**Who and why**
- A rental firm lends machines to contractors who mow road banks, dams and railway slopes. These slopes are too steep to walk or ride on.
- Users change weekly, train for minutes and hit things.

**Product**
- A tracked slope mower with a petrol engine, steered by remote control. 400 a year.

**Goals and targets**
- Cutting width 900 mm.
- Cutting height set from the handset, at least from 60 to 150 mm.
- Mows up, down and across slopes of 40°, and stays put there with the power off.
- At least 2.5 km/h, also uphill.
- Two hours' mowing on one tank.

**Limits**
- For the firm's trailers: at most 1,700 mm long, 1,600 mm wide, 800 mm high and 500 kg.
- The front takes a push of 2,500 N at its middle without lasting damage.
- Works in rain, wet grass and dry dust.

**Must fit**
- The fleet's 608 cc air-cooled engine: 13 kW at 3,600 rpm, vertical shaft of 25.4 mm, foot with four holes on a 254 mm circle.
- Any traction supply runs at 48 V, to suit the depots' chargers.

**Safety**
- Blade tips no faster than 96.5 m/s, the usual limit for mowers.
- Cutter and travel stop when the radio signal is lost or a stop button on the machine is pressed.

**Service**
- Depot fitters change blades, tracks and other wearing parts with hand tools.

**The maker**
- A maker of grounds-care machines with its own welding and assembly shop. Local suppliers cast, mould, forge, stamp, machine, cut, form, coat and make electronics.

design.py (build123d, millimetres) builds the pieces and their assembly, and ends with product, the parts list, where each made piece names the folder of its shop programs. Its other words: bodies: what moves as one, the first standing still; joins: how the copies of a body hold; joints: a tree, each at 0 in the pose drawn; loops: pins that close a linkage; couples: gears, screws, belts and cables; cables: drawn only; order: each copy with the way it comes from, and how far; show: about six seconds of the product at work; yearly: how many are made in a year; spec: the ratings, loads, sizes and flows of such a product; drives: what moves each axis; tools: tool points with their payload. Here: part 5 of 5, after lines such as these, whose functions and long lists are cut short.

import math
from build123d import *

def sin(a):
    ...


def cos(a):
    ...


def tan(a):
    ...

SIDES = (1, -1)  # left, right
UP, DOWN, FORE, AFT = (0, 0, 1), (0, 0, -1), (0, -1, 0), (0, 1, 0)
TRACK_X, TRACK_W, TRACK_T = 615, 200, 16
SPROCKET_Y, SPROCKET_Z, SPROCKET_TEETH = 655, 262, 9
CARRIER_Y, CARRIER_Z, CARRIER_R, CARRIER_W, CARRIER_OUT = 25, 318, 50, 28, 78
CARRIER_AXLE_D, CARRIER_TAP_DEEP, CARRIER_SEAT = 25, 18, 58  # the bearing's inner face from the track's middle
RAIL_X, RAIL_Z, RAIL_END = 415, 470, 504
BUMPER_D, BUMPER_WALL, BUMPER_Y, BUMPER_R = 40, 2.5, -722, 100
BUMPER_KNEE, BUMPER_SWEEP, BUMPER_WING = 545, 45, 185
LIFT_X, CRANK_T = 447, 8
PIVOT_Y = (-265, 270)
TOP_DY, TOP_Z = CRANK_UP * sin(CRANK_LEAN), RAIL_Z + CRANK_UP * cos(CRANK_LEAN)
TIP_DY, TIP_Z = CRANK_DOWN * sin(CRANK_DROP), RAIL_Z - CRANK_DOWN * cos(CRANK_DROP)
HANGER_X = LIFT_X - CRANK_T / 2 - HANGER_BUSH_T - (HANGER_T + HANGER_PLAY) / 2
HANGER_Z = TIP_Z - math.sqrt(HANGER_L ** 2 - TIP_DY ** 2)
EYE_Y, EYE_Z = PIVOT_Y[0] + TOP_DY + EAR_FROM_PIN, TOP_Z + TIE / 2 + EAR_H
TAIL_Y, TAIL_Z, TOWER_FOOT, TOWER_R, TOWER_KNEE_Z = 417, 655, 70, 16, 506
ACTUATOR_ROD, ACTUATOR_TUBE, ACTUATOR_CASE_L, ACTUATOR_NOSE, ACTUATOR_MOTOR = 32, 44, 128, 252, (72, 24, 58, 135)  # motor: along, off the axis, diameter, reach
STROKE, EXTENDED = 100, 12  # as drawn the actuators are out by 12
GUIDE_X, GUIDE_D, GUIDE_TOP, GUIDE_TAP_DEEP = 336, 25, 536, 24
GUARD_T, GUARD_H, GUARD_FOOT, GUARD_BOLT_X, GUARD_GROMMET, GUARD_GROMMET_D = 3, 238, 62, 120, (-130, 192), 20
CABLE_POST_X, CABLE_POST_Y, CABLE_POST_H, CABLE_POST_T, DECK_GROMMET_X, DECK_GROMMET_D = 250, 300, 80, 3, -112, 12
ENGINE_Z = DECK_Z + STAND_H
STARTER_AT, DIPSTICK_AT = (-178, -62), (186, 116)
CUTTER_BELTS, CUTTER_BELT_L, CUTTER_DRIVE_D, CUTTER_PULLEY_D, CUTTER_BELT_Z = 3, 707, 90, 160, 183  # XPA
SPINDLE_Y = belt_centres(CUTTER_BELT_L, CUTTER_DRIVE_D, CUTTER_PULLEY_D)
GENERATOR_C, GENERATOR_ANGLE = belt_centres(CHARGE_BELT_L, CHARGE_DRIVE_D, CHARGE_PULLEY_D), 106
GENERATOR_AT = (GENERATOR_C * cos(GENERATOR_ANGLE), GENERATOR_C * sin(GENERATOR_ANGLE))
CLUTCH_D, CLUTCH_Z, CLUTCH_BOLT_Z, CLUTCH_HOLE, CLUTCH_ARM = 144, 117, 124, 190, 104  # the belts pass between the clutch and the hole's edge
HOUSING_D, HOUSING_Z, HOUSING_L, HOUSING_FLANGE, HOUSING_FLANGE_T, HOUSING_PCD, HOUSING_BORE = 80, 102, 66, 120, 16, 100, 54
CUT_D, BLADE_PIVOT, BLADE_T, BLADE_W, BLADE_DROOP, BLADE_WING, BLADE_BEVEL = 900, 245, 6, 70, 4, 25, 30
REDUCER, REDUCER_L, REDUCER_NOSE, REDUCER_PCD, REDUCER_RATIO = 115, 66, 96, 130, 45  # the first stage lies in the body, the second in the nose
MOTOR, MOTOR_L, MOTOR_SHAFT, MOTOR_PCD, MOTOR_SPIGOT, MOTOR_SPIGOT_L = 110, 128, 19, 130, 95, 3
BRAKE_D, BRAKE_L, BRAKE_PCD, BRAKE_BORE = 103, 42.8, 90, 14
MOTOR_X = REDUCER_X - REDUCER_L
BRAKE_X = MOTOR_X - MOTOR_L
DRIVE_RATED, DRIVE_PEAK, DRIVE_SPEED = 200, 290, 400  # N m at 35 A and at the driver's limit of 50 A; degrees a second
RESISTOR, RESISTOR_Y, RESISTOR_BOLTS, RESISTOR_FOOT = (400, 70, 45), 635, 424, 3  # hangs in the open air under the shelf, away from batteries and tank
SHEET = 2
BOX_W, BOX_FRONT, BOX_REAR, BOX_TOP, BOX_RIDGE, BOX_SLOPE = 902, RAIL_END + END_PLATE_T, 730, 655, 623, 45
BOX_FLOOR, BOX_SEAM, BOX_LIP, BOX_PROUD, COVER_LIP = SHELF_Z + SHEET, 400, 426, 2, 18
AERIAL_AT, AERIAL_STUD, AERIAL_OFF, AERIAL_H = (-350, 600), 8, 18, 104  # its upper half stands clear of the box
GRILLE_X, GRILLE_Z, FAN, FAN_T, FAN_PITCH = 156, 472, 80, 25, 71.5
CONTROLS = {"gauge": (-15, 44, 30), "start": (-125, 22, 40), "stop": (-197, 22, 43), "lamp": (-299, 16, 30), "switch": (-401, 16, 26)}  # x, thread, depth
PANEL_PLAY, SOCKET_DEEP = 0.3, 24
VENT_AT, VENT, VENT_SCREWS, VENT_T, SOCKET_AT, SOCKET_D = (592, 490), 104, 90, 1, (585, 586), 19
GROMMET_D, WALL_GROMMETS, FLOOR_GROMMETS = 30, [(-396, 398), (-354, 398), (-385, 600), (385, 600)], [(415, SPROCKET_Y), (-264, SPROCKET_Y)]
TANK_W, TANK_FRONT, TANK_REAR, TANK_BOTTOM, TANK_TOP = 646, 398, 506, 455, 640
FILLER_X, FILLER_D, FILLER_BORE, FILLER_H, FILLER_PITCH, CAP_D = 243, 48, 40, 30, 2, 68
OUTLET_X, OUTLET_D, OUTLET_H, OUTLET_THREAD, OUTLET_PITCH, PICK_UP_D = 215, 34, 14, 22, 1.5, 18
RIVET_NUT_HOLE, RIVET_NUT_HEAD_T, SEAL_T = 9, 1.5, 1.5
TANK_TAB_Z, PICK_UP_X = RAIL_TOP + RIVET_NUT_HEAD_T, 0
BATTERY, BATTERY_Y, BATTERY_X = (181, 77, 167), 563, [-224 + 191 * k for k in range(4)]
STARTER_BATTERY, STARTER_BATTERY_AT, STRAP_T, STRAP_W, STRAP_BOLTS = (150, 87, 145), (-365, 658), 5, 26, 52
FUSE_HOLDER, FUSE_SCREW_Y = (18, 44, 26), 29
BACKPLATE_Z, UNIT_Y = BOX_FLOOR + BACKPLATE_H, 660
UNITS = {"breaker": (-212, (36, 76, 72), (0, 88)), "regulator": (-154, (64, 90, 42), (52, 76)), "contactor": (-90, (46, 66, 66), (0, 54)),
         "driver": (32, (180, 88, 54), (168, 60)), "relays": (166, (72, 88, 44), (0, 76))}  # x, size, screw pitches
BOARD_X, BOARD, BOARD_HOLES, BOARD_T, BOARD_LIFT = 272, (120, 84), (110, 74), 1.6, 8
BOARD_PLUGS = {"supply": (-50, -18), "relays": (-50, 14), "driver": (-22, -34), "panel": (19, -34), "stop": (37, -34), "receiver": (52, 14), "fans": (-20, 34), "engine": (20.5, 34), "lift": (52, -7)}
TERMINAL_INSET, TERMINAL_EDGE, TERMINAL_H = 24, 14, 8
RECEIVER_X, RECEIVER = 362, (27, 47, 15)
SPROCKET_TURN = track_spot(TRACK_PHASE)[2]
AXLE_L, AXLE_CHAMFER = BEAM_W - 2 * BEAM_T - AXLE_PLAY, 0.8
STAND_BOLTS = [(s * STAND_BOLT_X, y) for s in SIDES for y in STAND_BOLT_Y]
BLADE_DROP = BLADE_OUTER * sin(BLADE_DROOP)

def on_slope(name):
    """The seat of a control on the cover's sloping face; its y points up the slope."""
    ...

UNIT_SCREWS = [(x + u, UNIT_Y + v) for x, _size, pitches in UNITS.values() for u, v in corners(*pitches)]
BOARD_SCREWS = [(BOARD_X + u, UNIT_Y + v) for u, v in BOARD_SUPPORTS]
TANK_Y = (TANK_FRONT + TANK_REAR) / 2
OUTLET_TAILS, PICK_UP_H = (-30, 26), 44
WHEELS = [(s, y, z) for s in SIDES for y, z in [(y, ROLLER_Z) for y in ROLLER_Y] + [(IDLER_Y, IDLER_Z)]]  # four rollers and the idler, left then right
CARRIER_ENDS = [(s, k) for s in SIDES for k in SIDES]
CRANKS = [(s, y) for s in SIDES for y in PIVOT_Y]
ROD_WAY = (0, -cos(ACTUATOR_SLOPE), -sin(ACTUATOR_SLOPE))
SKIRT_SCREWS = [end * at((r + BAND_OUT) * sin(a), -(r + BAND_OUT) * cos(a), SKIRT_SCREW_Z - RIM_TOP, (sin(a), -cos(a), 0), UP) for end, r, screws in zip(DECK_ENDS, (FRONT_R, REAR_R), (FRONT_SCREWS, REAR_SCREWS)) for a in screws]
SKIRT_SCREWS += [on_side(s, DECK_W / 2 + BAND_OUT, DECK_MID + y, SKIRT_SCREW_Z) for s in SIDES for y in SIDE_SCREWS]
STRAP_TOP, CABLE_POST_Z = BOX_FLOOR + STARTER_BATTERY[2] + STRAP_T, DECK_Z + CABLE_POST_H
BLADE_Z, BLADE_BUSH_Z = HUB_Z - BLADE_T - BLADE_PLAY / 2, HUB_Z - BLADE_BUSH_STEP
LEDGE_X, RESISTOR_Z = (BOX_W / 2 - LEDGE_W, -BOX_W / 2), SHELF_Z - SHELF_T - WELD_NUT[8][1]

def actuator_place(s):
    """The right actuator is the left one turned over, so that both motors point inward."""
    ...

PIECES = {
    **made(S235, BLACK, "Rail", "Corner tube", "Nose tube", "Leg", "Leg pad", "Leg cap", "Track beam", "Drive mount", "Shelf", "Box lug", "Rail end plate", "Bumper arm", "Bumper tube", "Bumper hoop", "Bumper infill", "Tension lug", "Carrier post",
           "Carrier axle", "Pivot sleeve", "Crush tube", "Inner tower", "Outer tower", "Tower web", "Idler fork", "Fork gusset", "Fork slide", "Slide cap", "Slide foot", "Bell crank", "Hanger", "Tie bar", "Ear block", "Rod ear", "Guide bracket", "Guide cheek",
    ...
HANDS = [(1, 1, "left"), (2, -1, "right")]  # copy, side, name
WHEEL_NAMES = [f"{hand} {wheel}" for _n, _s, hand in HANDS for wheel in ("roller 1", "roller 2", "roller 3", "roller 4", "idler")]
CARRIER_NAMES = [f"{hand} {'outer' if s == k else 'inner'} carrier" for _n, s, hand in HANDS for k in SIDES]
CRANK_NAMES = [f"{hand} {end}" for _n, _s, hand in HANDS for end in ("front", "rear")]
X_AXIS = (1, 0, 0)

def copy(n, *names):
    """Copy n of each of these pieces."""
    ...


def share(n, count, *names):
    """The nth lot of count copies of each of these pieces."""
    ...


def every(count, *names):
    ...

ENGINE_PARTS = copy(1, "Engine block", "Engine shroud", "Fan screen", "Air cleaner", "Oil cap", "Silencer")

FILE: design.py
BODIES = {
    "frame": ["Nose tube-1"],
    "deck": ENGINE_PARTS + copy(1, "Deck plate", "Spindle doubler", "Front rim", "Rear rim", "Front skirt", "Rear skirt", "Front band", "Rear band", "Deck grommet", "Engine stand", "Stand end", "Draw lug", "Draw nut", "Draw screw")
    + copy(1, "Generator guard", "Guard grommet", "Clutch field", "Clutch cup", "Clutch stud", "Clutch stud nut", "Generator case", "Generator belt", "Spindle housing") + every(CUTTER_BELTS, "Cutter belt")
    + every(2, "Cable post", "Post grommet", "Side rim", "Side skirt", "Side band", "Rod foot", "Rod socket", "Guide rod", "Rod screw", "Stand cover", "Cup end", "Guard bolt", "Guard nut", "Spindle bearing outer ring") + every(3, "Generator bolt")
    + every(4, "Deck lug", "Deck rib", "Foot bolt", "Foot nut", "Engine bolt", "Housing bolt", "Stand nut", "Window bolt", "Window nut", "Cup bolt", "Cup nut") + every(len(STAND_BOLTS), "Stand bolt") + every(len(SKIRT_SCREWS), "Skirt screw", "Skirt nut")
    + [name for c in range(1, 5) for name in copy(2 * c, "Hanger bush", "Hanger bolt", "Hanger nut")],
    "crankshaft": copy(1, "Crankshaft", "Crank key", "Crank pulley", "Clutch rotor", "Clutch bolt"),
    "generator": copy(1, "Generator shaft", "Generator key", "Generator pulley", "Generator washer", "Generator pulley bolt"),
    "cutter": copy(1, "Spindle", "Spindle spacer", "Pulley spacer", "Spindle pulley", "Cutter hub", "Cutter bar") + every(2, "Spindle bearing inner ring", "Spindle washer", "Spindle bolt", "Blade bush", "Blade bolt", "Blade nut"),
}
JOINTS, LOOPS, COUPLES = [], [], []


def joint(kind, name, on, place, axis, moves=None, **more):
    """Adds a joint, and with moves the body of the same name that it carries."""
    if moves:
        BODIES[name] = moves
    JOINTS.append({"name": name, "type": kind, "on": on, "moves": name, "at": list(place), "axis": list(axis), **more})


def belted(follows, drive, wheel, driver, belt):
    COUPLES.append({"follows": follows, "drive": drive, "between": [wheel, driver], "belt": belt})


joint("slide", "deck", "frame", (GUIDE_X, 0, RAIL_Z), UP)
joint("hinge", "crankshaft", "deck", (0, 0, ENGINE_Z), DOWN)  # clockwise from above
joint("hinge", "generator", "deck", (*GENERATOR_AT, ENGINE_Z), DOWN)
joint("hinge", "cutter", "deck", (0, SPINDLE_Y, HOUSING_Z), DOWN)
belted("generator", "crankshaft", "Generator pulley-1", "Crank pulley-1", "Generator belt-1")
for belt in every(CUTTER_BELTS, "Cutter belt"):  # with the clutch off the engine runs on and the cutter is braked
    belted("cutter", "crankshaft", "Spindle pulley-1", "Clutch rotor-1", belt)
for c, ((s, y), name) in enumerate(zip(CRANKS, CRANK_NAMES), 1):
    joint("hinge", f"{name} crank", "frame", (s * LIFT_X, y, RAIL_Z), X_AXIS, copy(c, "Bell crank", "Pivot pin", "Pivot washer", "Pivot clip") + copy(2 * c - 1, "Hanger bush", "Hanger bolt", "Hanger nut"))
    joint("hinge", f"{name} hanger", f"{name} crank", (s * HANGER_X, y + TIP_DY, TIP_Z), X_AXIS, copy(c, "Hanger"))
    LOOPS.append({"between": [f"{name} hanger", "deck"], "at": [s * HANGER_X, y, HANGER_Z], "axis": X_AXIS})
for n, s, hand in HANDS:
    axis = (s * TRACK_X, SPROCKET_Y, SPROCKET_Z)
    joint("hinge", f"{hand} drive", "frame", axis, X_AXIS, copy(n, "Sprocket", "Sprocket key", "Sprocket washer", "Sprocket bolt", "Reducer output"))
    joint("hinge", f"{hand} rotor", "frame", (s * MOTOR_X, *axis[1:]), X_AXIS, copy(n, "Motor rotor", "Reducer input", "Brake disc"))
    COUPLES.append({"follows": f"{hand} rotor", "drive": f"{hand} drive", "ratio": REDUCER_RATIO, "between": copy(n, "Reducer input", "Reducer output"), "unit": True})
    joint("hinge", f"{hand} tie bar", f"{hand} front crank", (s * LIFT_X, PIVOT_Y[0] + TOP_DY, TOP_Z), X_AXIS, copy(n, "Tie bar", "Ear block") + share(n, 2, "Rod ear", "Tie pin", "Tie clip") + share(n, 4, "Tie washer") + copy(2 * n, "Actuator washer", "Actuator screw", "Actuator nut"))
    joint("hinge", f"{hand} actuator", "frame", (s * LIFT_X, TAIL_Y, TAIL_Z), X_AXIS, copy(n, "Actuator case", "Actuator tube", "Actuator wiper"))
    joint("slide", f"{hand} lift", f"{hand} actuator", (s * LIFT_X, EYE_Y, EYE_Z), ROD_WAY, copy(n, "Actuator rod"), range=[-EXTENDED, STROKE - EXTENDED])
    LOOPS.append({"between": [f"{hand} tie bar", f"{hand} rear crank"], "at": [s * LIFT_X, PIVOT_Y[1] + TOP_DY, TOP_Z], "axis": X_AXIS})
    LOOPS.append({"between": [f"{hand} lift", f"{hand} tie bar"], "at": [s * LIFT_X, EYE_Y, EYE_Z], "axis": X_AXIS})
    joint("hinge", f"{hand} blade", "cutter", (s * BLADE_PIVOT, SPINDLE_Y, BLADE_Z), UP, copy(n, "Blade"), slack=True)
    joint("hinge", f"{hand} fan", "frame", (s * GRILLE_X, BOX_REAR - FAN_T / 2, GRILLE_Z), FORE, copy(n, "Fan rotor"))
for w, ((s, y, z), name) in enumerate(zip(WHEELS, WHEEL_NAMES), 1):
    n, _s, hand = HANDS[s < 0]
    joint("hinge", name, "frame", (s * TRACK_X, y, z), X_AXIS, copy(w, "Roller") + share(w, 2, "Roller bearing outer ring"))
    belted(name, f"{hand} drive", f"Roller-{w}", f"Sprocket-{n}", f"Track-{n}")
for c, ((s, k), name) in enumerate(zip(CARRIER_ENDS, CARRIER_NAMES), 1):
    n, _s, hand = HANDS[s < 0]
    joint("hinge", name, "frame", (s * TRACK_X + k * CARRIER_SEAT, CARRIER_Y, CARRIER_Z), X_AXIS, copy(c, "Carrier wheel", "Carrier bearing outer ring", "Carrier circlip"))
    belted(name, f"{hand} drive", f"Carrier wheel-{c}", f"Sprocket-{n}", f"Track-{n}")


def join(how, these, those):
    return [[a, b, how] for a in these for b in those]


END_RIMS = copy(1, "Front rim", "Rear rim")
# Frame, forks, tie bars, deck and cutter are MIG-welded; box and tank are TIG-welded, the tank tight all round.
JOINS = (join("weld", ["Nose tube-1"], every(2, "Corner tube", "Bumper arm")) + join("weld", ["Bumper tube-1"], every(2, "Bumper arm") + copy(1, "Bumper hoop", "Bumper infill")) + join("weld", ["Bumper hoop-1"], ["Bumper infill-1"])
         + join("weld", ["Shelf-1"], every(2, "Drive mount", "Box lug", "Resistor nut") + ["Leg-2", "Leg-4"]) + join("weld", END_RIMS, every(2, "Side rim"))
         + join("weld", ["Deck plate-1"], END_RIMS + copy(1, "Spindle doubler", "Draw lug") + every(2, "Side rim", "Cable post", "Guard nut") + every(4, "Deck lug", "Deck rib", "Stand nut", "Cup nut"))
         + join("weld", ["Stand end-1"], copy(1, "Engine stand", "Draw nut")) + join("press", ["Engine stand-1"], every(4, "Window nut")) + join("weld", ["Clutch cup-1"], every(2, "Cup end"))
         + join("weld", ["Cutter hub-1"], ["Cutter bar-1"]) + join("weld", ["Box tray-1"], every(2, "Box side", "Lug nut") + copy(1, "Backplate", "Battery locator"))
         + join("weld", ["Tank top-1"], every(2, "Tank end") + copy(1, "Tank bottom", "Filler neck")) + join("weld", ["Tank bottom-1"], every(2, "Tank end") + ["Outlet boss-1"])
         + join("press", ["Bumper tube-1"], every(2, "Tube plug")) + join("press", ["Box tray-1"], every(3, "Clinch nut")) + join("press", ["Backplate-1"], every(len(UNIT_SCREWS), "Unit nut") + every(len(BOARD_SCREWS), "Board nut"))
         + join("glue", ["Backplate-1"], ["Receiver-1"])  # on double-sided foam tape
         + join("rests", ["Pick-up-1"], ["Tank bottom-1"])
         + join("snap", ["Box tray-1"], every(6, "Grommet")) + join("snap", ["Generator guard-1"], ["Guard grommet-1"]) + join("snap", ["Deck plate-1"], ["Deck grommet-1"])
         + join("press", ["Spindle housing-1"], every(2, "Spindle bearing outer ring")) + join("press", ["Spindle-1"], every(2, "Spindle bearing inner ring")))
for n, _s, _hand in HANDS:
    JOINS += join("weld", copy(n, "Rail"), copy(n, "Corner tube", "Rail end plate", "Inner tower", "Outer tower") + share(n, 2, "Leg", "Pivot sleeve", "Crush tube"))
    JOINS += join("weld", copy(n, "Track beam"), copy(n, "Tension lug", "Carrier post") + share(n, 2, "Leg pad") + share(n, 4, "Fork nut")) + join("weld", copy(n, "Fork slide"), copy(n, "Idler fork", "Fork gusset", "Slide cap", "Slide foot"))
    JOINS += [[*copy(n, *pair), "weld"] for pair in (("Carrier post", "Carrier axle"), ("Idler fork", "Fork gusset"), ("Idler fork", "Slide foot"), ("Guide bracket", "Guide cheek"), ("Rod foot", "Rod socket"), ("Box side", "Box ledge"))] + [[f"Drive mount-{n}", f"Leg-{2 * n}", "weld"]]
    JOINS += join("weld", copy(n, "Tank doubler"), copy(n, "Tank end", "Tank tab")) + join("weld", share(n, 2, "Tank gusset"), copy(n, "Tank doubler", "Tank tab")) + join("glue", copy(n, "Box ledge"), copy(n, "Cover seal"))
    JOINS += join("weld", copy(n, "Ear block"), copy(n, "Tie bar") + share(n, 2, "Rod ear")) + join("weld", share(n, 2, "Tower web"), copy(n, "Rail", "Inner tower", "Outer tower")) + join("weld", copy(n, "Side rim"), share(n, 2, "Deck rib"))
    JOINS += join("press", copy(n, "Actuator tube"), copy(n, "Actuator case", "Actuator wiper"))  # they come screwed together from their maker
    JOINS += join("snap", copy(n, "Cable post"), copy(n, "Post grommet")) + join("stake", share(n, 2, "Rivet nut"), copy(n, "Rail"))  # their necks fold behind the wall, and are drawn unset
for w in range(1, len(WHEELS) + 1):
    JOINS += join("press", copy(w, "Roller"), share(w, 2, "Roller bearing outer ring"))
for c in range(1, 5):
    JOINS += [[*copy(c, *pair), "weld"] for pair in (("Leg", "Leg pad"), ("Leg", "Leg cap"), ("Leg pad", "Leg cap"))]
    JOINS += [[*copy(c, *pair), "press"] for pair in (("Carrier wheel", "Carrier bearing outer ring"), ("Bell crank", "Pivot pin"))]
    JOINS += join("snap", copy(c, "Carrier wheel"), copy(c, "Carrier circlip")) + join("press", copy(c, "Pivot sleeve"), share(c, 2, "Pivot bush")) + join("press", copy((c + 1) // 2, "Carrier axle"), copy(c, "Carrier bearing inner ring"))


# ---------------------------------------------------------------- Order of assembly


def put(names, way=None, travel=0, **more):
    return [{"put": names, **({"from": list(way), "travel": travel} if way else {}), **more}]


def in_turn(names, way, travel):
    """One after the other, from the same side."""
    return [step for name in names for step in put([name], way, travel)]


def group(name, steps, way=None, travel=0, **more):
    """Built on the bench, then put in."""
    return [{"group": name, "steps": steps}] + put([f"@{name}"], way, travel, **more)


def out(s):
    return (s, 0, 0)


def rings(n, name):
    return copy(n, f"{name} bearing inner ring", f"{name} bearing outer ring")


def both_hands(steps):
    return [step for n, s, hand in HANDS for step in steps(n, s, hand)]


def frame_steps(n, s, _hand):
    return (in_turn(copy(n, "Corner tube", "Rail"), UP, 60) + put(share(n, 2, "Leg"), out(s), 120) + put(share(n, 2, "Leg cap"), DOWN, 20) + put(share(n, 2, "Leg pad"), out(s), 20)
            + put(copy(n, "Track beam"), out(s), 60) + put(share(n, 4, "Fork nut"), DOWN, 20) + put(share(n, 2, "Pivot sleeve", "Crush tube"), out(s), 60)
            + put(copy(n, "Rail end plate"), AFT, 20) + put(copy(n, "Drive mount"), AFT, 40) + put(copy(n, "Tension lug", "Carrier post"), UP, 40) + put(copy(n, "Carrier axle"), out(s), 100)
            + put(copy(n, "Inner tower"), UP, 40) + put(share(n, 2, "Tower web"), out(s), 40) + put(copy(n, "Outer tower"), out(s), 40) + put(copy(n, "Bumper arm"), FORE, 40))


def wheel_steps(w, way):
    steps = (put(copy(w, "Roller")) + put(rings(2 * w - 1, "Roller"), out(1), 20) + put(copy(w, "Roller axle"), out(-1), AXLE_L) + put(rings(2 * w, "Roller"), out(-1), 24)
             + put(copy(2 * w - 1, "Axle spacer"), out(1), 10) + put(copy(2 * w, "Axle spacer"), out(-1), 10))
    return group(WHEEL_NAMES[w - 1], steps, way, 180) + put(copy(2 * w - 1, "Axle bolt"), out(1), 30) + put(copy(2 * w, "Axle bolt"), out(-1), 30)


def running_gear_steps(n, s, hand):
    fork = put(copy(n, "Slide foot")) + put(copy(n, "Fork slide"), UP, 20) + put(copy(n, "Slide cap"), AFT, 20) + put(copy(n, "Idler fork"), FORE, 20) + put(copy(n, "Fork gusset"), UP, 40) + wheel_steps(5 * n, FORE)
    steps = group(f"{hand} fork", fork, FORE, 300) + put(share(n, 4, "Fork bolt"), UP, 30)
    steps += group(f"{hand} tensioner", put(copy(n, "Tension screw")) + put(copy(n, "Tension nut"), FORE, 80), AFT, 75)
    for w in range(5 * n - 4, 5 * n - 1):  # the last roller's rims overlap the sprocket's teeth, so it follows the sprocket
        steps += wheel_steps(w, DOWN)
    for c, k in ((2 * n - 1, 1), (2 * n, -1)):
        steps += group(CARRIER_NAMES[c - 1], put(copy(c, "Carrier wheel")) + put(rings(c, "Carrier"), out(k), 24) + put(copy(c, "Carrier circlip"), out(k), 10), out(k), 30) + in_turn(copy(c, "Carrier washer", "Carrier bolt"), out(k), 20)
    drive = (put(copy(n, "Reducer housing", "Reducer output", "Reducer input")) + put(copy(n, "Motor stator", "Motor rotor"), out(-s), 45) + put(share(n, 4, "Motor screw"), out(-s), 30)
             + put(copy(n, "Brake body", "Brake disc"), out(-s), 30) + put(share(n, 3, "Brake screw"), out(-s), 55))
    return (steps + group(f"{hand} gearmotor", drive, out(-s), 150) + put(share(n, 4, "Reducer bolt"), out(s), 25) + put(copy(n, "Sprocket key"), (0, cos(SPROCKET_TURN), sin(SPROCKET_TURN)), 10)
            + in_turn(copy(n, "Sprocket", "Sprocket washer", "Sprocket bolt"), out(s), 55) + wheel_steps(5 * n - 1, DOWN))


def lift_steps(n, s, hand):
    nuts_in = put(copy(2 * n - 1, "Guide nut"), path=[[-20 * s, 0, 0], [0, 40, 0]]) + put(copy(2 * n, "Guide nut"), path=[[-20 * s, 0, 0], [0, -40, 0]])
    steps = group(f"{hand} guide", put(copy(n, "Guide bracket")) + put(copy(n, "Guide cheek"), DOWN, 15), UP, 100) + put(share(n, 2, "Guide bolt"), out(s), 75) + nuts_in + put(copy(n, "Guide bush"), UP, 100) + put(share(n, 4, "Bush screw"), UP, 15)
    for c in (2 * n - 1, 2 * n):
        steps += put(copy(2 * c - 1, "Pivot bush"), out(s), 20) + put(copy(2 * c, "Pivot bush"), out(-s), 20)
        steps += group(f"{CRANK_NAMES[c - 1]} crank", put(copy(c, "Bell crank")) + put(copy(c, "Pivot pin"), out(s), 80), out(s), 75) + put(copy(c, "Pivot washer"), out(-s), 20) + put(copy(c, "Pivot clip"), UP, 45)
        steps += put(share(c, 2, "Hanger bolt"), out(s), 35) + put(share(c, 2, "Hanger bush"), out(-s), 25) + put(copy(c, "Hanger"), out(-s), 25) + put(share(c, 2, "Hanger nut"), out(-s), 20)
    return (steps + group(f"{hand} tie bar", put(copy(n, "Tie bar")) + in_turn(copy(n, "Ear block") + share(n, 2, "Rod ear"), UP, 20), UP, 40)
            + put(share(n, 4, "Tie washer")[::2], out(s), 10) + put(share(n, 2, "Tie pin"), out(s), 40) + put(share(n, 4, "Tie washer")[1::2], out(-s), 10) + put(share(n, 2, "Tie clip"), UP, 35)
            + put(copy(n, "Actuator case", "Actuator tube", "Actuator wiper", "Actuator rod"), UP, 80)
            + put(share(n, 2, "Actuator washer"), out(s), 10) + put(share(n, 2, "Actuator screw"), out(s), 80) + put(share(n, 2, "Actuator nut"), out(-s), 18)
            + put(copy(n, "Track"), in_place="wound"))  # endless: levered on from the side with the idler drawn back


GENERATOR_WAY = (cos(GENERATOR_ANGLE), sin(GENERATOR_ANGLE), 0)
SPINDLE_STEPS = (put(["Spindle housing-1"]) + put(rings(1, "Spindle"), DOWN, 20) + put(["Spindle-1"], DOWN, 110) + put(["Spindle spacer-1"], UP, 90) + put(rings(2, "Spindle"), UP, 45))
CUTTER_STEPS = (put(["Cutter hub-1"]) + put(["Cutter bar-1"], DOWN, 20) + both_hands(lambda n, _s, hand: group(f"{hand} blade", put(copy(n, "Blade")) + put(copy(n, "Blade bush"), DOWN, 25), DOWN, 30))
                + put(every(2, "Blade bolt"), DOWN, 45) + put(every(2, "Blade nut"), UP, 25))
CUP_STEPS = put(["Clutch cup-1"]) + put(["Cup end-1"], FORE, 10) + put(["Cup end-2"], AFT, 10) + put(["Clutch stud-1"], DOWN, 35) + put(["Clutch stud nut-1"], UP, 35)
POWER_STEPS = (put(["Engine stand-1"]) + both_hands(lambda n, s, _hand: put(share(n, 2, "Window nut"), out(-s), 10)) + put(["Stand end-1"], FORE, 40) + put(["Draw nut-1"], AFT, 10)
               + put(ENGINE_PARTS + ["Crankshaft-1"], UP, 120) + put(every(4, "Engine bolt"), DOWN, 25) + put(["Crank key-1"], out(1), 10)
               + put(["Crank pulley-1"], DOWN, 110)
               + put(copy(1, "Generator case", "Generator shaft"), UP, 30) + put(every(3, "Generator bolt"), DOWN, 20) + put(["Generator key-1"], GENERATOR_WAY, 8)
               + in_turn(copy(1, "Generator pulley", "Generator washer", "Generator pulley bolt"), DOWN, 25) + put(["Generator belt-1"], in_place="wound"))  # endless: laid on with the generator slid in
DECK_STEPS = (put(["Deck plate-1"]) + in_turn(END_RIMS + every(2, "Side rim"), DOWN, 60) + put(every(4, "Deck rib") + ["Spindle doubler-1"], DOWN, 100) + put(every(4, "Stand nut") + every(2, "Guard nut"), DOWN, 10)
              + put(every(4, "Deck lug", "Cup nut") + every(2, "Cable post") + ["Draw lug-1"], UP, 20) + put(every(2, "Post grommet"), FORE, 10) + put(["Deck grommet-1"], UP, 10)
              + both_hands(lambda n, _s, hand: group(f"{hand} guide rod", put(copy(n, "Rod foot")) + put(copy(n, "Rod socket"), UP, 50) + put(copy(n, "Guide rod"), UP, 45) + put(copy(n, "Rod screw"), DOWN, 35), UP, 40))
              + put(every(4, "Foot bolt"), UP, 40) + put(every(4, "Foot nut"), DOWN, 20) + group("spindle", SPINDLE_STEPS, UP, 90) + put(every(4, "Housing bolt"), DOWN, 30)
              + put(["Pulley spacer-1"], UP, 35) + put(["Spindle pulley-1"], UP, 45) + in_turn(copy(2, "Spindle washer", "Spindle bolt"), UP, 30)
              + group("power unit", POWER_STEPS, UP, 120) + put(every(len(STAND_BOLTS), "Stand bolt"), UP, 25) + put(copy(1, "Clutch rotor", "Clutch field"), DOWN, 110) + put(["Clutch bolt-1"], DOWN, 35)
              + put(every(CUTTER_BELTS, "Cutter belt"), in_place="wound")  # endless: passed up round the clutch, and laid on through the windows with the stand slid back
              + put(["Draw screw-1"], FORE, 75) + group("clutch cup", CUP_STEPS, DOWN, 45) + put(every(4, "Cup bolt"), DOWN, 20)
              + both_hands(lambda n, s, _hand: put(copy(n, "Stand cover"), out(s), 10) + put(share(n, 2, "Window bolt"), out(s), 15))
              + put(["Generator guard-1"], AFT, 30) + put(every(2, "Guard bolt"), UP, 25) + put(["Guard grommet-1"], AFT, 10)
              + group("cutter", CUTTER_STEPS, DOWN, 60) + in_turn(copy(1, "Spindle washer", "Spindle bolt"), DOWN, 30)
              + in_turn(copy(1, "Front skirt", "Front band"), FORE, 30) + in_turn(copy(1, "Rear skirt", "Rear band"), AFT, 30) + both_hands(lambda n, s, _hand: in_turn(copy(n, "Side skirt", "Side band"), out(s), 20))
              + [step for k, place in enumerate(SKIRT_SCREWS, 1) for name, way, travel in (("Skirt screw", 1, 25), ("Skirt nut", -1, 15)) for step in put(copy(k, name), [round(way * v, 4) for v in place.z_axis.direction], travel)])
BACKPLATE_STEPS = put(["Backplate-1"]) + put(every(len(UNIT_SCREWS), "Unit nut") + every(len(BOARD_SCREWS), "Board nut"), DOWN, 20)
BOX_STEPS = (put(["Box tray-1"]) + put(["Battery locator-1"], UP, 80) + put(every(2, "Lug nut"), AFT, 10) + group("backplate", BACKPLATE_STEPS, UP, 60)
             + both_hands(lambda n, s, _hand: put(copy(n, "Box side"), out(s), 20) + put(copy(n, "Box ledge"), out(-s), 20)) + put(every(3, "Clinch nut"), FORE, 8)
             + both_hands(lambda n, s, _hand: put(copy(n, "Vent plate"), out(s), 10) + put(share(n, 4, "Vent screw"), out(s), 12) + put(share(n, 4, "Vent nut"), out(-s), 10))
             + put(every(4, "Grommet"), FORE, 10) + put(["Grommet-5", "Grommet-6"], UP, 10) + put(copy(1, "Breaker", "Charge regulator", "Contactor", "Motor driver", "Relay block", "Receiver"), UP, 60) + put(every(len(UNIT_SCREWS), "Unit screw"), UP, 12)
             + put(every(len(BOARD_SCREWS), "Board spacer"), UP, 10) + put(["Control board-1"], UP, 20) + put(every(len(BOARD_SCREWS), "Board screw"), UP, 20))
SLOPE_OUT, SLOPE_IN = (0, sin(BOX_SLOPE), cos(BOX_SLOPE)), (0, -sin(BOX_SLOPE), -cos(BOX_SLOPE))
COVER_STEPS = (put(["Box cover-1"]) + both_hands(lambda n, _s, _hand: put(copy(n, "Fan frame", "Fan rotor"), FORE, 20)) + put(every(8, "Fan screw"), AFT, 40) + put(every(8, "Fan nut"), FORE, 10) + put(["Stop guard-1"], SLOPE_OUT, 10)
               + put(copy(1, "Battery gauge", "Start button", "Stop button", "Warning lamp", "Mode switch"), SLOPE_OUT, 80) + put(["Gauge nut-1"] + every(2, "Button nut", "Lamp nut"), SLOPE_IN, 45))
TANK_STEPS = (put(["Tank top-1"]) + put(["Filler neck-1"], UP, 10) + put(["Tank bottom-1"], DOWN, 20) + put(["Outlet boss-1"], DOWN, 10)
              + both_hands(lambda n, s, _hand: in_turn(copy(n, "Tank end", "Tank doubler", "Tank tab"), out(s), 20) + put(share(n, 2, "Tank gusset"), DOWN, 20))
              + put(["Pick-up-1"], path=[[0, 0, 10], [OUTLET_X - PICK_UP_X, 0, 0], [0, 0, -80]]) + in_turn(copy(1, "Sealing ring", "Fuel outlet"), DOWN, 35) + put(["Filler cap-1"], UP, 20))
ORDER = (put(["Nose tube-1"]) + both_hands(frame_steps) + put(["Shelf-1"], AFT, 240) + put(every(2, "Box lug"), UP, 20) + put(every(2, "Resistor nut"), DOWN, 10)
         + put(["Bumper tube-1"], FORE, 40) + put(["Bumper hoop-1"], UP, 40) + put(["Bumper infill-1"], FORE, 40)
         + both_hands(lambda n, s, _hand: put(copy(n, "Tube plug"), (s * cos(BUMPER_SWEEP), sin(BUMPER_SWEEP), 0), 20)) + put(every(4, "Rivet nut"), UP, 20) + both_hands(running_gear_steps)
         + group("deck", DECK_STEPS, DOWN, 560) + group("tank", TANK_STEPS, UP, 120) + put(every(4, "Tank bolt"), UP, 22) + both_hands(lift_steps)
         + group("control box", BOX_STEPS, path=[[0, 0, 5], [0, 240, 0]]) + put(every(4, "Box bolt"), AFT, 15) + both_hands(lambda n, s, _hand: put(copy(n, "Lug bolt"), path=[[0, -22, 0], [-100 * s, 0, 0], [0, 0, -60], [0, 260, 0]]))
         + put(["Aerial-1"], FORE, 15) + put(["Aerial nut-1"], AFT, 15)
         + put(every(4, "Drive battery") + ["Starter battery-1"], UP, 300) + put(copy(1, "Battery clamp", "Battery strap"), UP, 150)
         + put(every(2, "Clamp bolt", "Strap bolt"), UP, 195) + put(share(1, 2, "Battery nut"), path=[[0, 0, -16], [0, 200, 0]]) + put(share(2, 2, "Battery nut"), DOWN, 16) + in_turn(copy(1, "Fuse holder", "Fuse screw"), UP, 30)
         + both_hands(lambda n, s, _hand: put(copy(1, ("Charging socket", "Key switch")[n - 1]), out(s), 30) + put(copy(n, "Socket nut"), out(-s), 30))
         + put(["Brake resistor-1"], AFT, 150) + put(every(2, "Resistor bolt"), DOWN, 15) + put(every(2, "Cover seal"), SLOPE_OUT, 20)
         + group("cover", COVER_STEPS, UP, 260) + put(every(3, "Cover bolt"), AFT, 15) + put(["Rear panel-1"], AFT, 20) + put(every(4, "Panel bolt"), AFT, 15))


# ---------------------------------------------------------------- Cables

# Black cables hold all the cores of their circuit, unless a red lead runs beside them.
# Leads to the cover have a service loop, bundles are tied at each grommet, and hoses have clips: none is drawn
RED_LEAD, BLACK_LEAD = "#c0161c rubber", "black rubber"


def laid(corners_, d, body):
    """Points and directions along a run whose corners are rounded to four diameters."""
    p = [Vector(q) for q in corners_]
    ways = [(b - a).normalized() for a, b in zip(p, p[1:])]
    spots = [(p[0], ways[0])]
    for q, before, after in zip(p[1:], ways, ways[1:]):
        back = 4 * d * tan(before.get_angle(after) / 2)
        spots += [(q - before * back, before), (q + after * back, after)]
    spots += [(p[-1], ways[-1])]
    return [[body, [round(v, 1) for v in q], [round(v, 3) for v in way]] for k, (q, way) in enumerate(spots) if k == 0 or (q - spots[k - 1][0]).length > 2]


def cable(d, finish, run, free_end=(), body="deck"):
    """A run on the frame; with free_end it hangs in a loop, and goes on along that run on another body."""
    return {"d": d, "finish": finish, "through": laid(run, d, "frame") + (laid(free_end, d, body) if free_end else [])}


def over(a, b, z):
    """Up from a, across at height z, and down to b."""
    return [a, (*a[:2], z), (*b[:2], z), b]


def pole(x, y, size, s):
    """A battery's plus (s = 1) or minus terminal."""
    return x + s * (size[0] / 2 - TERMINAL_INSET), y - size[1] / 2 + TERMINAL_EDGE, BOX_FLOOR + size[2] + TERMINAL_H


def on_unit(name, dx, dy, up=0):
    return UNITS[name][0] + dx, UNIT_Y + dy, BACKPLATE_Z + UNITS[name][1][2] + up


def on_board(name, dx=0):
    return BOARD_X + BOARD_PLUGS[name][0] + dx, UNIT_Y + BOARD_PLUGS[name][1], BACKPLATE_Z + BOARD_LIFT + BOARD_T


def from_control(name, b, z, dx=0):
    back = Vector(on_slope(name).position) + Vector(dx, 0, 0) + Vector(SLOPE_IN) * CONTROLS[name][2]
    knee = back + Vector(SLOPE_IN) * ((back.Z - z) / cos(BOX_SLOPE))
    return [back, knee, (*b[:2], z), b]


def through_wall(a, z, grommet, dx, dz):
    """Up from a terminal, over the batteries, down beside them and out through the front wall."""
    x, low = WALL_GROMMETS[grommet][0] + dx, WALL_GROMMETS[grommet][1] + dz
    return over(a, (x, BATTERY_Y, low), z) + [(x, BOX_FRONT - 30, low)]


def through_post(s, dx, dz):
    """Forward through the grommet of the cable post on side s."""
    return [(s * CABLE_POST_X + dx, CABLE_POST_Y + dy, CABLE_POST_Z + dz) for dy in (20, -70)]


def strip(k):
    return on_unit("relays", 28, 5 * k - 27, 10)


DRIVE_POLES = [[pole(x, BATTERY_Y, BATTERY, s) for s in SIDES] for x in BATTERY_X]

STARTER_PLUS, STARTER_MINUS = [pole(*STARTER_BATTERY_AT, STARTER_BATTERY, s) for s in SIDES]
FEED_PLUS, FEED_MINUS, BUS_PLUS, BUS_MINUS = [on_unit("breaker", dx, dy, -22) for dy in (-30, 30) for dx in (9, -9)]
SOCKET_X, MOTOR_PLUG_Z = BOX_W / 2 + SHEET - SOCKET_DEEP, SPROCKET_Z + MOTOR / 2 + 16
(LEFT_X, _), (RIGHT_X, _) = FLOOR_GROMMETS
FUSE_IN, FUSE_OUT = [(STARTER_BATTERY_AT[0], STARTER_BATTERY_AT[1] + s * 14, STRAP_TOP + FUSE_HOLDER[2]) for s in SIDES]
OUTLET_LOW, OUTLET_HIGH = [(OUTLET_X, TANK_Y, TANK_BOTTOM - OUTLET_H - SEAL_T - z) for z in OUTLET_TAILS[::-1]]
SOLENOID = (STARTER_AT[0] - 6, STARTER_AT[1] + 85, 345)

# 48 V rail: four 12 V 20 Ah blocks in series, 100 A peak, on 16 mm2 leads through the 125 A breaker and the 200 A contactor to the driver.
#   The alternator (56 V, 45 A) and the charging socket feed it through the regulator's fused terminals; the gauge hangs behind the breaker.
#   The batteries' minus lead passes the regulator's shunt, and a probe lies on a terminal: it sets the alternator's field so that they take 6 A at most.
#   Each driver channel (35 A, limited to 50 A) feeds one motor by a 3 x 6 mm2 cable, reads its encoder by a second, and lifts its brake (0.5 A) by a third.
#   Downhill the driver's chopper holds the rail to 57 V with the brake resistor (28 A, 1600 W); the resistor's thermal switch stops the drives.
#   By a tilt sensor of its own the control board holds long descents to 2.5 km/h.
# 12 V rail: the starter battery, charged by the engine's coil. 16 mm2 leads reach the starter; a 30 A fuse and the key switch feed the relay block.
#   Its relays work each actuator by itself (2 x 8 A, reversing), the clutch (4 A), the contactor's coil (0.8 A), the starter solenoid and the ignition.
#   The control board (1.5 A, fused) feeds the relays' coils, the lamp, both fans and the throttle servo, reads receiver, start button, mode switch and oil switch, and sends pulses to driver and servo.
#   It reads both actuators' potentiometers, and lets the one that leads wait for the other. The receiver's coaxial lead runs to the aerial outside the box.
#   No two of its plugs are alike: the stop button's is a latching JST VH, the others are JST XH of 2 to 9 ways
# Stop loop: one contact of the stop button lies in the common feed of the relays' coils (0.6 A), so that all eight drop whatever the controller does: the contactor opens, the clutch brakes the cutter
#   and the ignition is earthed. The contactor's auxiliary contact lies in the feed of the driver's brake outputs, so that the brakes close. The button's other contact tells the board, which then wants a new start.
CABLES = [cable(7, BLACK_LEAD, over(a[0], b[1], a[0][2] + 32)) for a, b in zip(DRIVE_POLES, DRIVE_POLES[1:])] + [
    cable(7, RED_LEAD, over(DRIVE_POLES[-1][0], FEED_PLUS, 586)),
    cable(7, BLACK_LEAD, over(DRIVE_POLES[0][1], on_unit("regulator", -26, -15, 10), 576)),
    cable(7, BLACK_LEAD, over(on_unit("regulator", -26, 15, 10), FEED_MINUS, 488)),
    cable(3, BLACK_LEAD, over(DRIVE_POLES[1][1], on_unit("regulator", -4, -24), 556)),
    cable(7, RED_LEAD, over(BUS_PLUS, on_unit("contactor", -13, 0, 12), 496)),
    cable(7, RED_LEAD, over(on_unit("contactor", 13, 0, 12), on_unit("driver", -62, -32, 10), 492)),
    cable(7, BLACK_LEAD, over(BUS_MINUS, on_unit("driver", -62, 30, 10), 506)),
    cable(3, BLACK_LEAD, over(on_unit("contactor", 0, 14), on_unit("driver", -56, 23, 10), 480)),
    cable(5, RED_LEAD, over(on_unit("regulator", 20, -20), FEED_PLUS, 470)),
    cable(5, BLACK_LEAD, over(on_unit("regulator", 12, -26), FEED_MINUS, 478)),
    cable(5, BLACK_LEAD, [(SOCKET_X, *SOCKET_AT), (330, *SOCKET_AT), (on_unit("regulator", 4, 0)[0], UNIT_Y - 40, 556), on_unit("regulator", 4, -28)]),
    cable(3, RED_LEAD, from_control("gauge", BUS_PLUS, 552, 4)),
    cable(3, BLACK_LEAD, from_control("gauge", BUS_MINUS, 548, -4)),

    cable(9, BLACK_LEAD, over(on_unit("driver", 62, -11, 10), (LEFT_X, SPROCKET_Y - 6, MOTOR_PLUG_Z - 7), 486) + [(BRAKE_X + 50, SPROCKET_Y - 6, MOTOR_PLUG_Z - 7)]),
    cable(5, BLACK_LEAD, over(on_unit("driver", 62, 4, 10), (LEFT_X + 5, SPROCKET_Y + 5, MOTOR_PLUG_Z - 5), 474) + [(BRAKE_X + 50, SPROCKET_Y + 5, MOTOR_PLUG_Z - 5)]),
    cable(4, BLACK_LEAD, over(on_unit("driver", 62, 12, 10), (LEFT_X - 5, SPROCKET_Y + 5, MOTOR_PLUG_Z + 6), 468) + [(BRAKE_X - 22, SPROCKET_Y, MOTOR_PLUG_Z + 6), (BRAKE_X - 22, SPROCKET_Y, SPROCKET_Z + BRAKE_D / 2)]),
    cable(9, BLACK_LEAD, over(on_unit("driver", -62, -11, 10), (RIGHT_X - 2, SPROCKET_Y - 6.5, MOTOR_PLUG_Z - 7), 486) + [(-BRAKE_X, SPROCKET_Y - 6.5, MOTOR_PLUG_Z - 7)]),
    cable(5, BLACK_LEAD, over(on_unit("driver", -62, 8, 10), (RIGHT_X - 1, SPROCKET_Y + 7, MOTOR_PLUG_Z - 5), 476) + [(-BRAKE_X, SPROCKET_Y + 7, MOTOR_PLUG_Z - 5)]),
    cable(4, BLACK_LEAD, over(on_unit("driver", -62, 16, 10), (RIGHT_X - 8, SPROCKET_Y + 1, SPROCKET_Z + BRAKE_D / 2), 470)),
    cable(7, BLACK_LEAD, over(on_unit("driver", -62, -1, 10), (RIGHT_X + 7, SPROCKET_Y, RESISTOR_Z - RESISTOR[2] / 2), 514) + [(-RESISTOR[0] / 2, SPROCKET_Y, RESISTOR_Z - RESISTOR[2] / 2)]),

    cable(7, RED_LEAD, through_wall(STARTER_PLUS, 560, 0, 5, 0), through_post(-1, -7.5, 0.5) + [(SOLENOID[0], 90, SOLENOID[2]), SOLENOID]),
    cable(7, BLACK_LEAD, through_wall(STARTER_MINUS, 560, 0, -5, 0), through_post(-1, 7.5, 0.5) + [(-135, 135, 285), (-92, 92, 285)]),
    cable(9, BLACK_LEAD, through_wall(on_unit("regulator", -12, -10), 560, 1, 0, -6), through_post(-1, 0, 7) + [(GENERATOR_AT[0] - 100, GENERATOR_AT[1] - 100, 350), (GENERATOR_AT[0] - 49.5, GENERATOR_AT[1] - 49.5, 350)]),
    cable(6, BLACK_LEAD, through_wall(strip(0), 566, 1, -6, 3), through_post(-1, -3.5, -7) + [(-100, 173, 330), (-65.5, 113.5, 330)]),
    cable(4, BLACK_LEAD, through_wall(on_board("engine"), 556, 1, 0, 8), through_post(-1, 4, -7) + [(-190, 195, 290), (230, 195, 290), (230, 40, 360), (205, 40, 360)]),
    cable(4, BLACK_LEAD, through_wall(strip(1), 561, 1, 6, 3), [(-220, 450, 240), (GUARD_GROMMET[0], 450, GUARD_GROMMET[1]), (GUARD_GROMMET[0], 340, GUARD_GROMMET[1]), (DECK_GROMMET_X, 0, GUARD_GROMMET[1]),
                                                                (DECK_GROMMET_X, 0, CLUTCH_Z + 6), (-CLUTCH_D / 2 - 8, 0, CLUTCH_Z + 6)]),
    *[cable(6, BLACK_LEAD, over(strip(n + 1), (x, BATTERY_Y, z), z)[:-1] + [(x, BOX_FRONT - 20, z)], [(actuator_place(s) * Location((x * s - LIFT_X, ACTUATOR_MOTOR[1], ACTUATOR_MOTOR[0] - ACTUATOR_MOTOR[2] / 2 - back))).position for back in (6, 0)], f"{hand} actuator")
      for (n, s, hand), (x, z) in zip(HANDS, WALL_GROMMETS[:1:-1])],

    cable(4, RED_LEAD, over(STARTER_PLUS, FUSE_IN, 562)),
    cable(4, RED_LEAD, [FUSE_OUT, (*FUSE_OUT[:2], SOCKET_AT[1] - 4), (-380, SOCKET_AT[0], SOCKET_AT[1] - 4), (-SOCKET_X, SOCKET_AT[0], SOCKET_AT[1] - 4)]),
    cable(4, RED_LEAD, [(-SOCKET_X, SOCKET_AT[0], SOCKET_AT[1] + 4), (-380, SOCKET_AT[0], SOCKET_AT[1] + 4), (*strip(4)[:2], SOCKET_AT[1] + 4), strip(4)]),
    cable(4, BLACK_LEAD, over(STARTER_MINUS, strip(5), 546)),
    cable(4, BLACK_LEAD, over(strip(6), on_unit("contactor", 0, -14), 500)),
    cable(3, RED_LEAD, over(strip(7), on_board("supply"), 456)),
    cable(3, BLACK_LEAD, over(strip(8), on_board("supply"), 462)),
    cable(3, BLACK_LEAD, over(strip(11), on_board("relays"), 452)),
    cable(3, BLACK_LEAD, over(strip(9), on_board("lift"), 468)),
    cable(3, BLACK_LEAD, over(on_board("driver"), on_unit("driver", 62, -28, 10), 464)),
    cable(3, BLACK_LEAD, over((RECEIVER_X, UNIT_Y, BACKPLATE_Z + RECEIVER[2]), on_board("receiver"), 425)),
    cable(3, BLACK_LEAD, [(AERIAL_AT[0], BOX_FRONT + 12, AERIAL_AT[1]), (AERIAL_AT[0], 545, AERIAL_AT[1]), (-300, 545, 620), (RECEIVER_X, 545, 620), (RECEIVER_X, UNIT_Y - 15, 560), (RECEIVER_X, UNIT_Y - 15, BACKPLATE_Z + RECEIVER[2])]),
    *[cable(3, RED_LEAD, from_control("stop", on_board("stop", dx), z, dx - 1.5)) for dx, z in ((-6, 550), (-2, 554))],
    cable(3, BLACK_LEAD, from_control("stop", on_board("stop", 4), 558, 4)),
    *[cable(3, BLACK_LEAD, from_control(name, on_board("panel", dx), z)) for name, dx, z in (("start", -5, 562), ("lamp", 0, 566), ("switch", 5, 570))],
    *[cable(3, BLACK_LEAD, over((s * GRILLE_X + 30, BOX_REAR - FAN_T + 3, GRILLE_Z + FAN / 2), on_board("fans", -2.5 * s), 534 + 2 * s)) for s in SIDES],

    cable(9, "black rubber", over(OUTLET_HIGH, (PICK_UP_X, TANK_Y, TANK_BOTTOM + SHEET + PICK_UP_H), 600)),  # NBR hose inside the tank
    cable(10, "black rubber", [OUTLET_LOW, (OUTLET_X, TANK_Y, 372), (CABLE_POST_X, 410, 330)], through_post(1, 0, 0) + [(265, -270, 335), (215, -270, 335)]),  # NBR hose to the engine's fuel pump
]

product = {
    "name": "Tracked remote-control slope mower, 900 mm cut",
    "yearly": 400,
    "pieces": PIECES,
    "bodies": BODIES,
    "joins": JOINS,
    "joints": JOINTS,
    "loops": LOOPS,
    "couples": COUPLES,
    "drives": [{"joint": f"{hand} drive", "by": copy(n, "Motor stator", "Motor rotor"), "rated": DRIVE_RATED, "peak": DRIVE_PEAK, "speed": DRIVE_SPEED, "brake": True} for n, _s, hand in HANDS]
    + [{"joint": f"{hand} lift", "by": copy(n, "Actuator case", "Actuator rod"), "rated": 3000, "peak": 3000, "speed": 8, "brake": True} for n, _s, hand in HANDS]  # the brake is the self-locking screw
    + [{"joint": "crankshaft", "by": ["Engine block-1", "Crankshaft-1"], "rated": 34, "peak": 40, "speed": 19800, "brake": False}],  # the governor is set to 3300 rpm
    "tools": [{"on": "Cutter hub-1", "at": [0, SPINDLE_Y, BLADE_Z - BLADE_DROP], "payload_kg": 0}],
    "cables": CABLES,
    "order": ORDER,
    "show": [{"move": {"crankshaft": 1280, "left drive": 240, "right drive": 240}, "seconds": 2, "steady": True},
             {"move": {"crankshaft": 2560, "left drive": 480, "right drive": 0, "left lift": 80, "right lift": 80}, "seconds": 2, "steady": True},
             {"move": {"crankshaft": 3840, "left drive": 720, "right drive": 240, "left lift": 0, "right lift": 0}, "seconds": 2, "steady": True}],
    "spec": {"grams": 380000,
             "size": [1540, 1430, 706], "volts": 48,
             "flows": [{"of": "petrol", "bar": 0.1, "in": [FILLER_X, TANK_Y, TANK_TOP + FILLER_H - 5], "out": [*OUTLET_LOW[:2], OUTLET_LOW[2] + 3], "bore": 4}],
             "loads": [{"on": "Bumper tube-1", "newtons": 2500, "way": AFT, "at": [0, BUMPER_Y, RAIL_Z]}, {"joint": "left drive", "newton_metres": DRIVE_PEAK}, {"joint": "right drive", "newton_metres": DRIVE_PEAK}]},
}
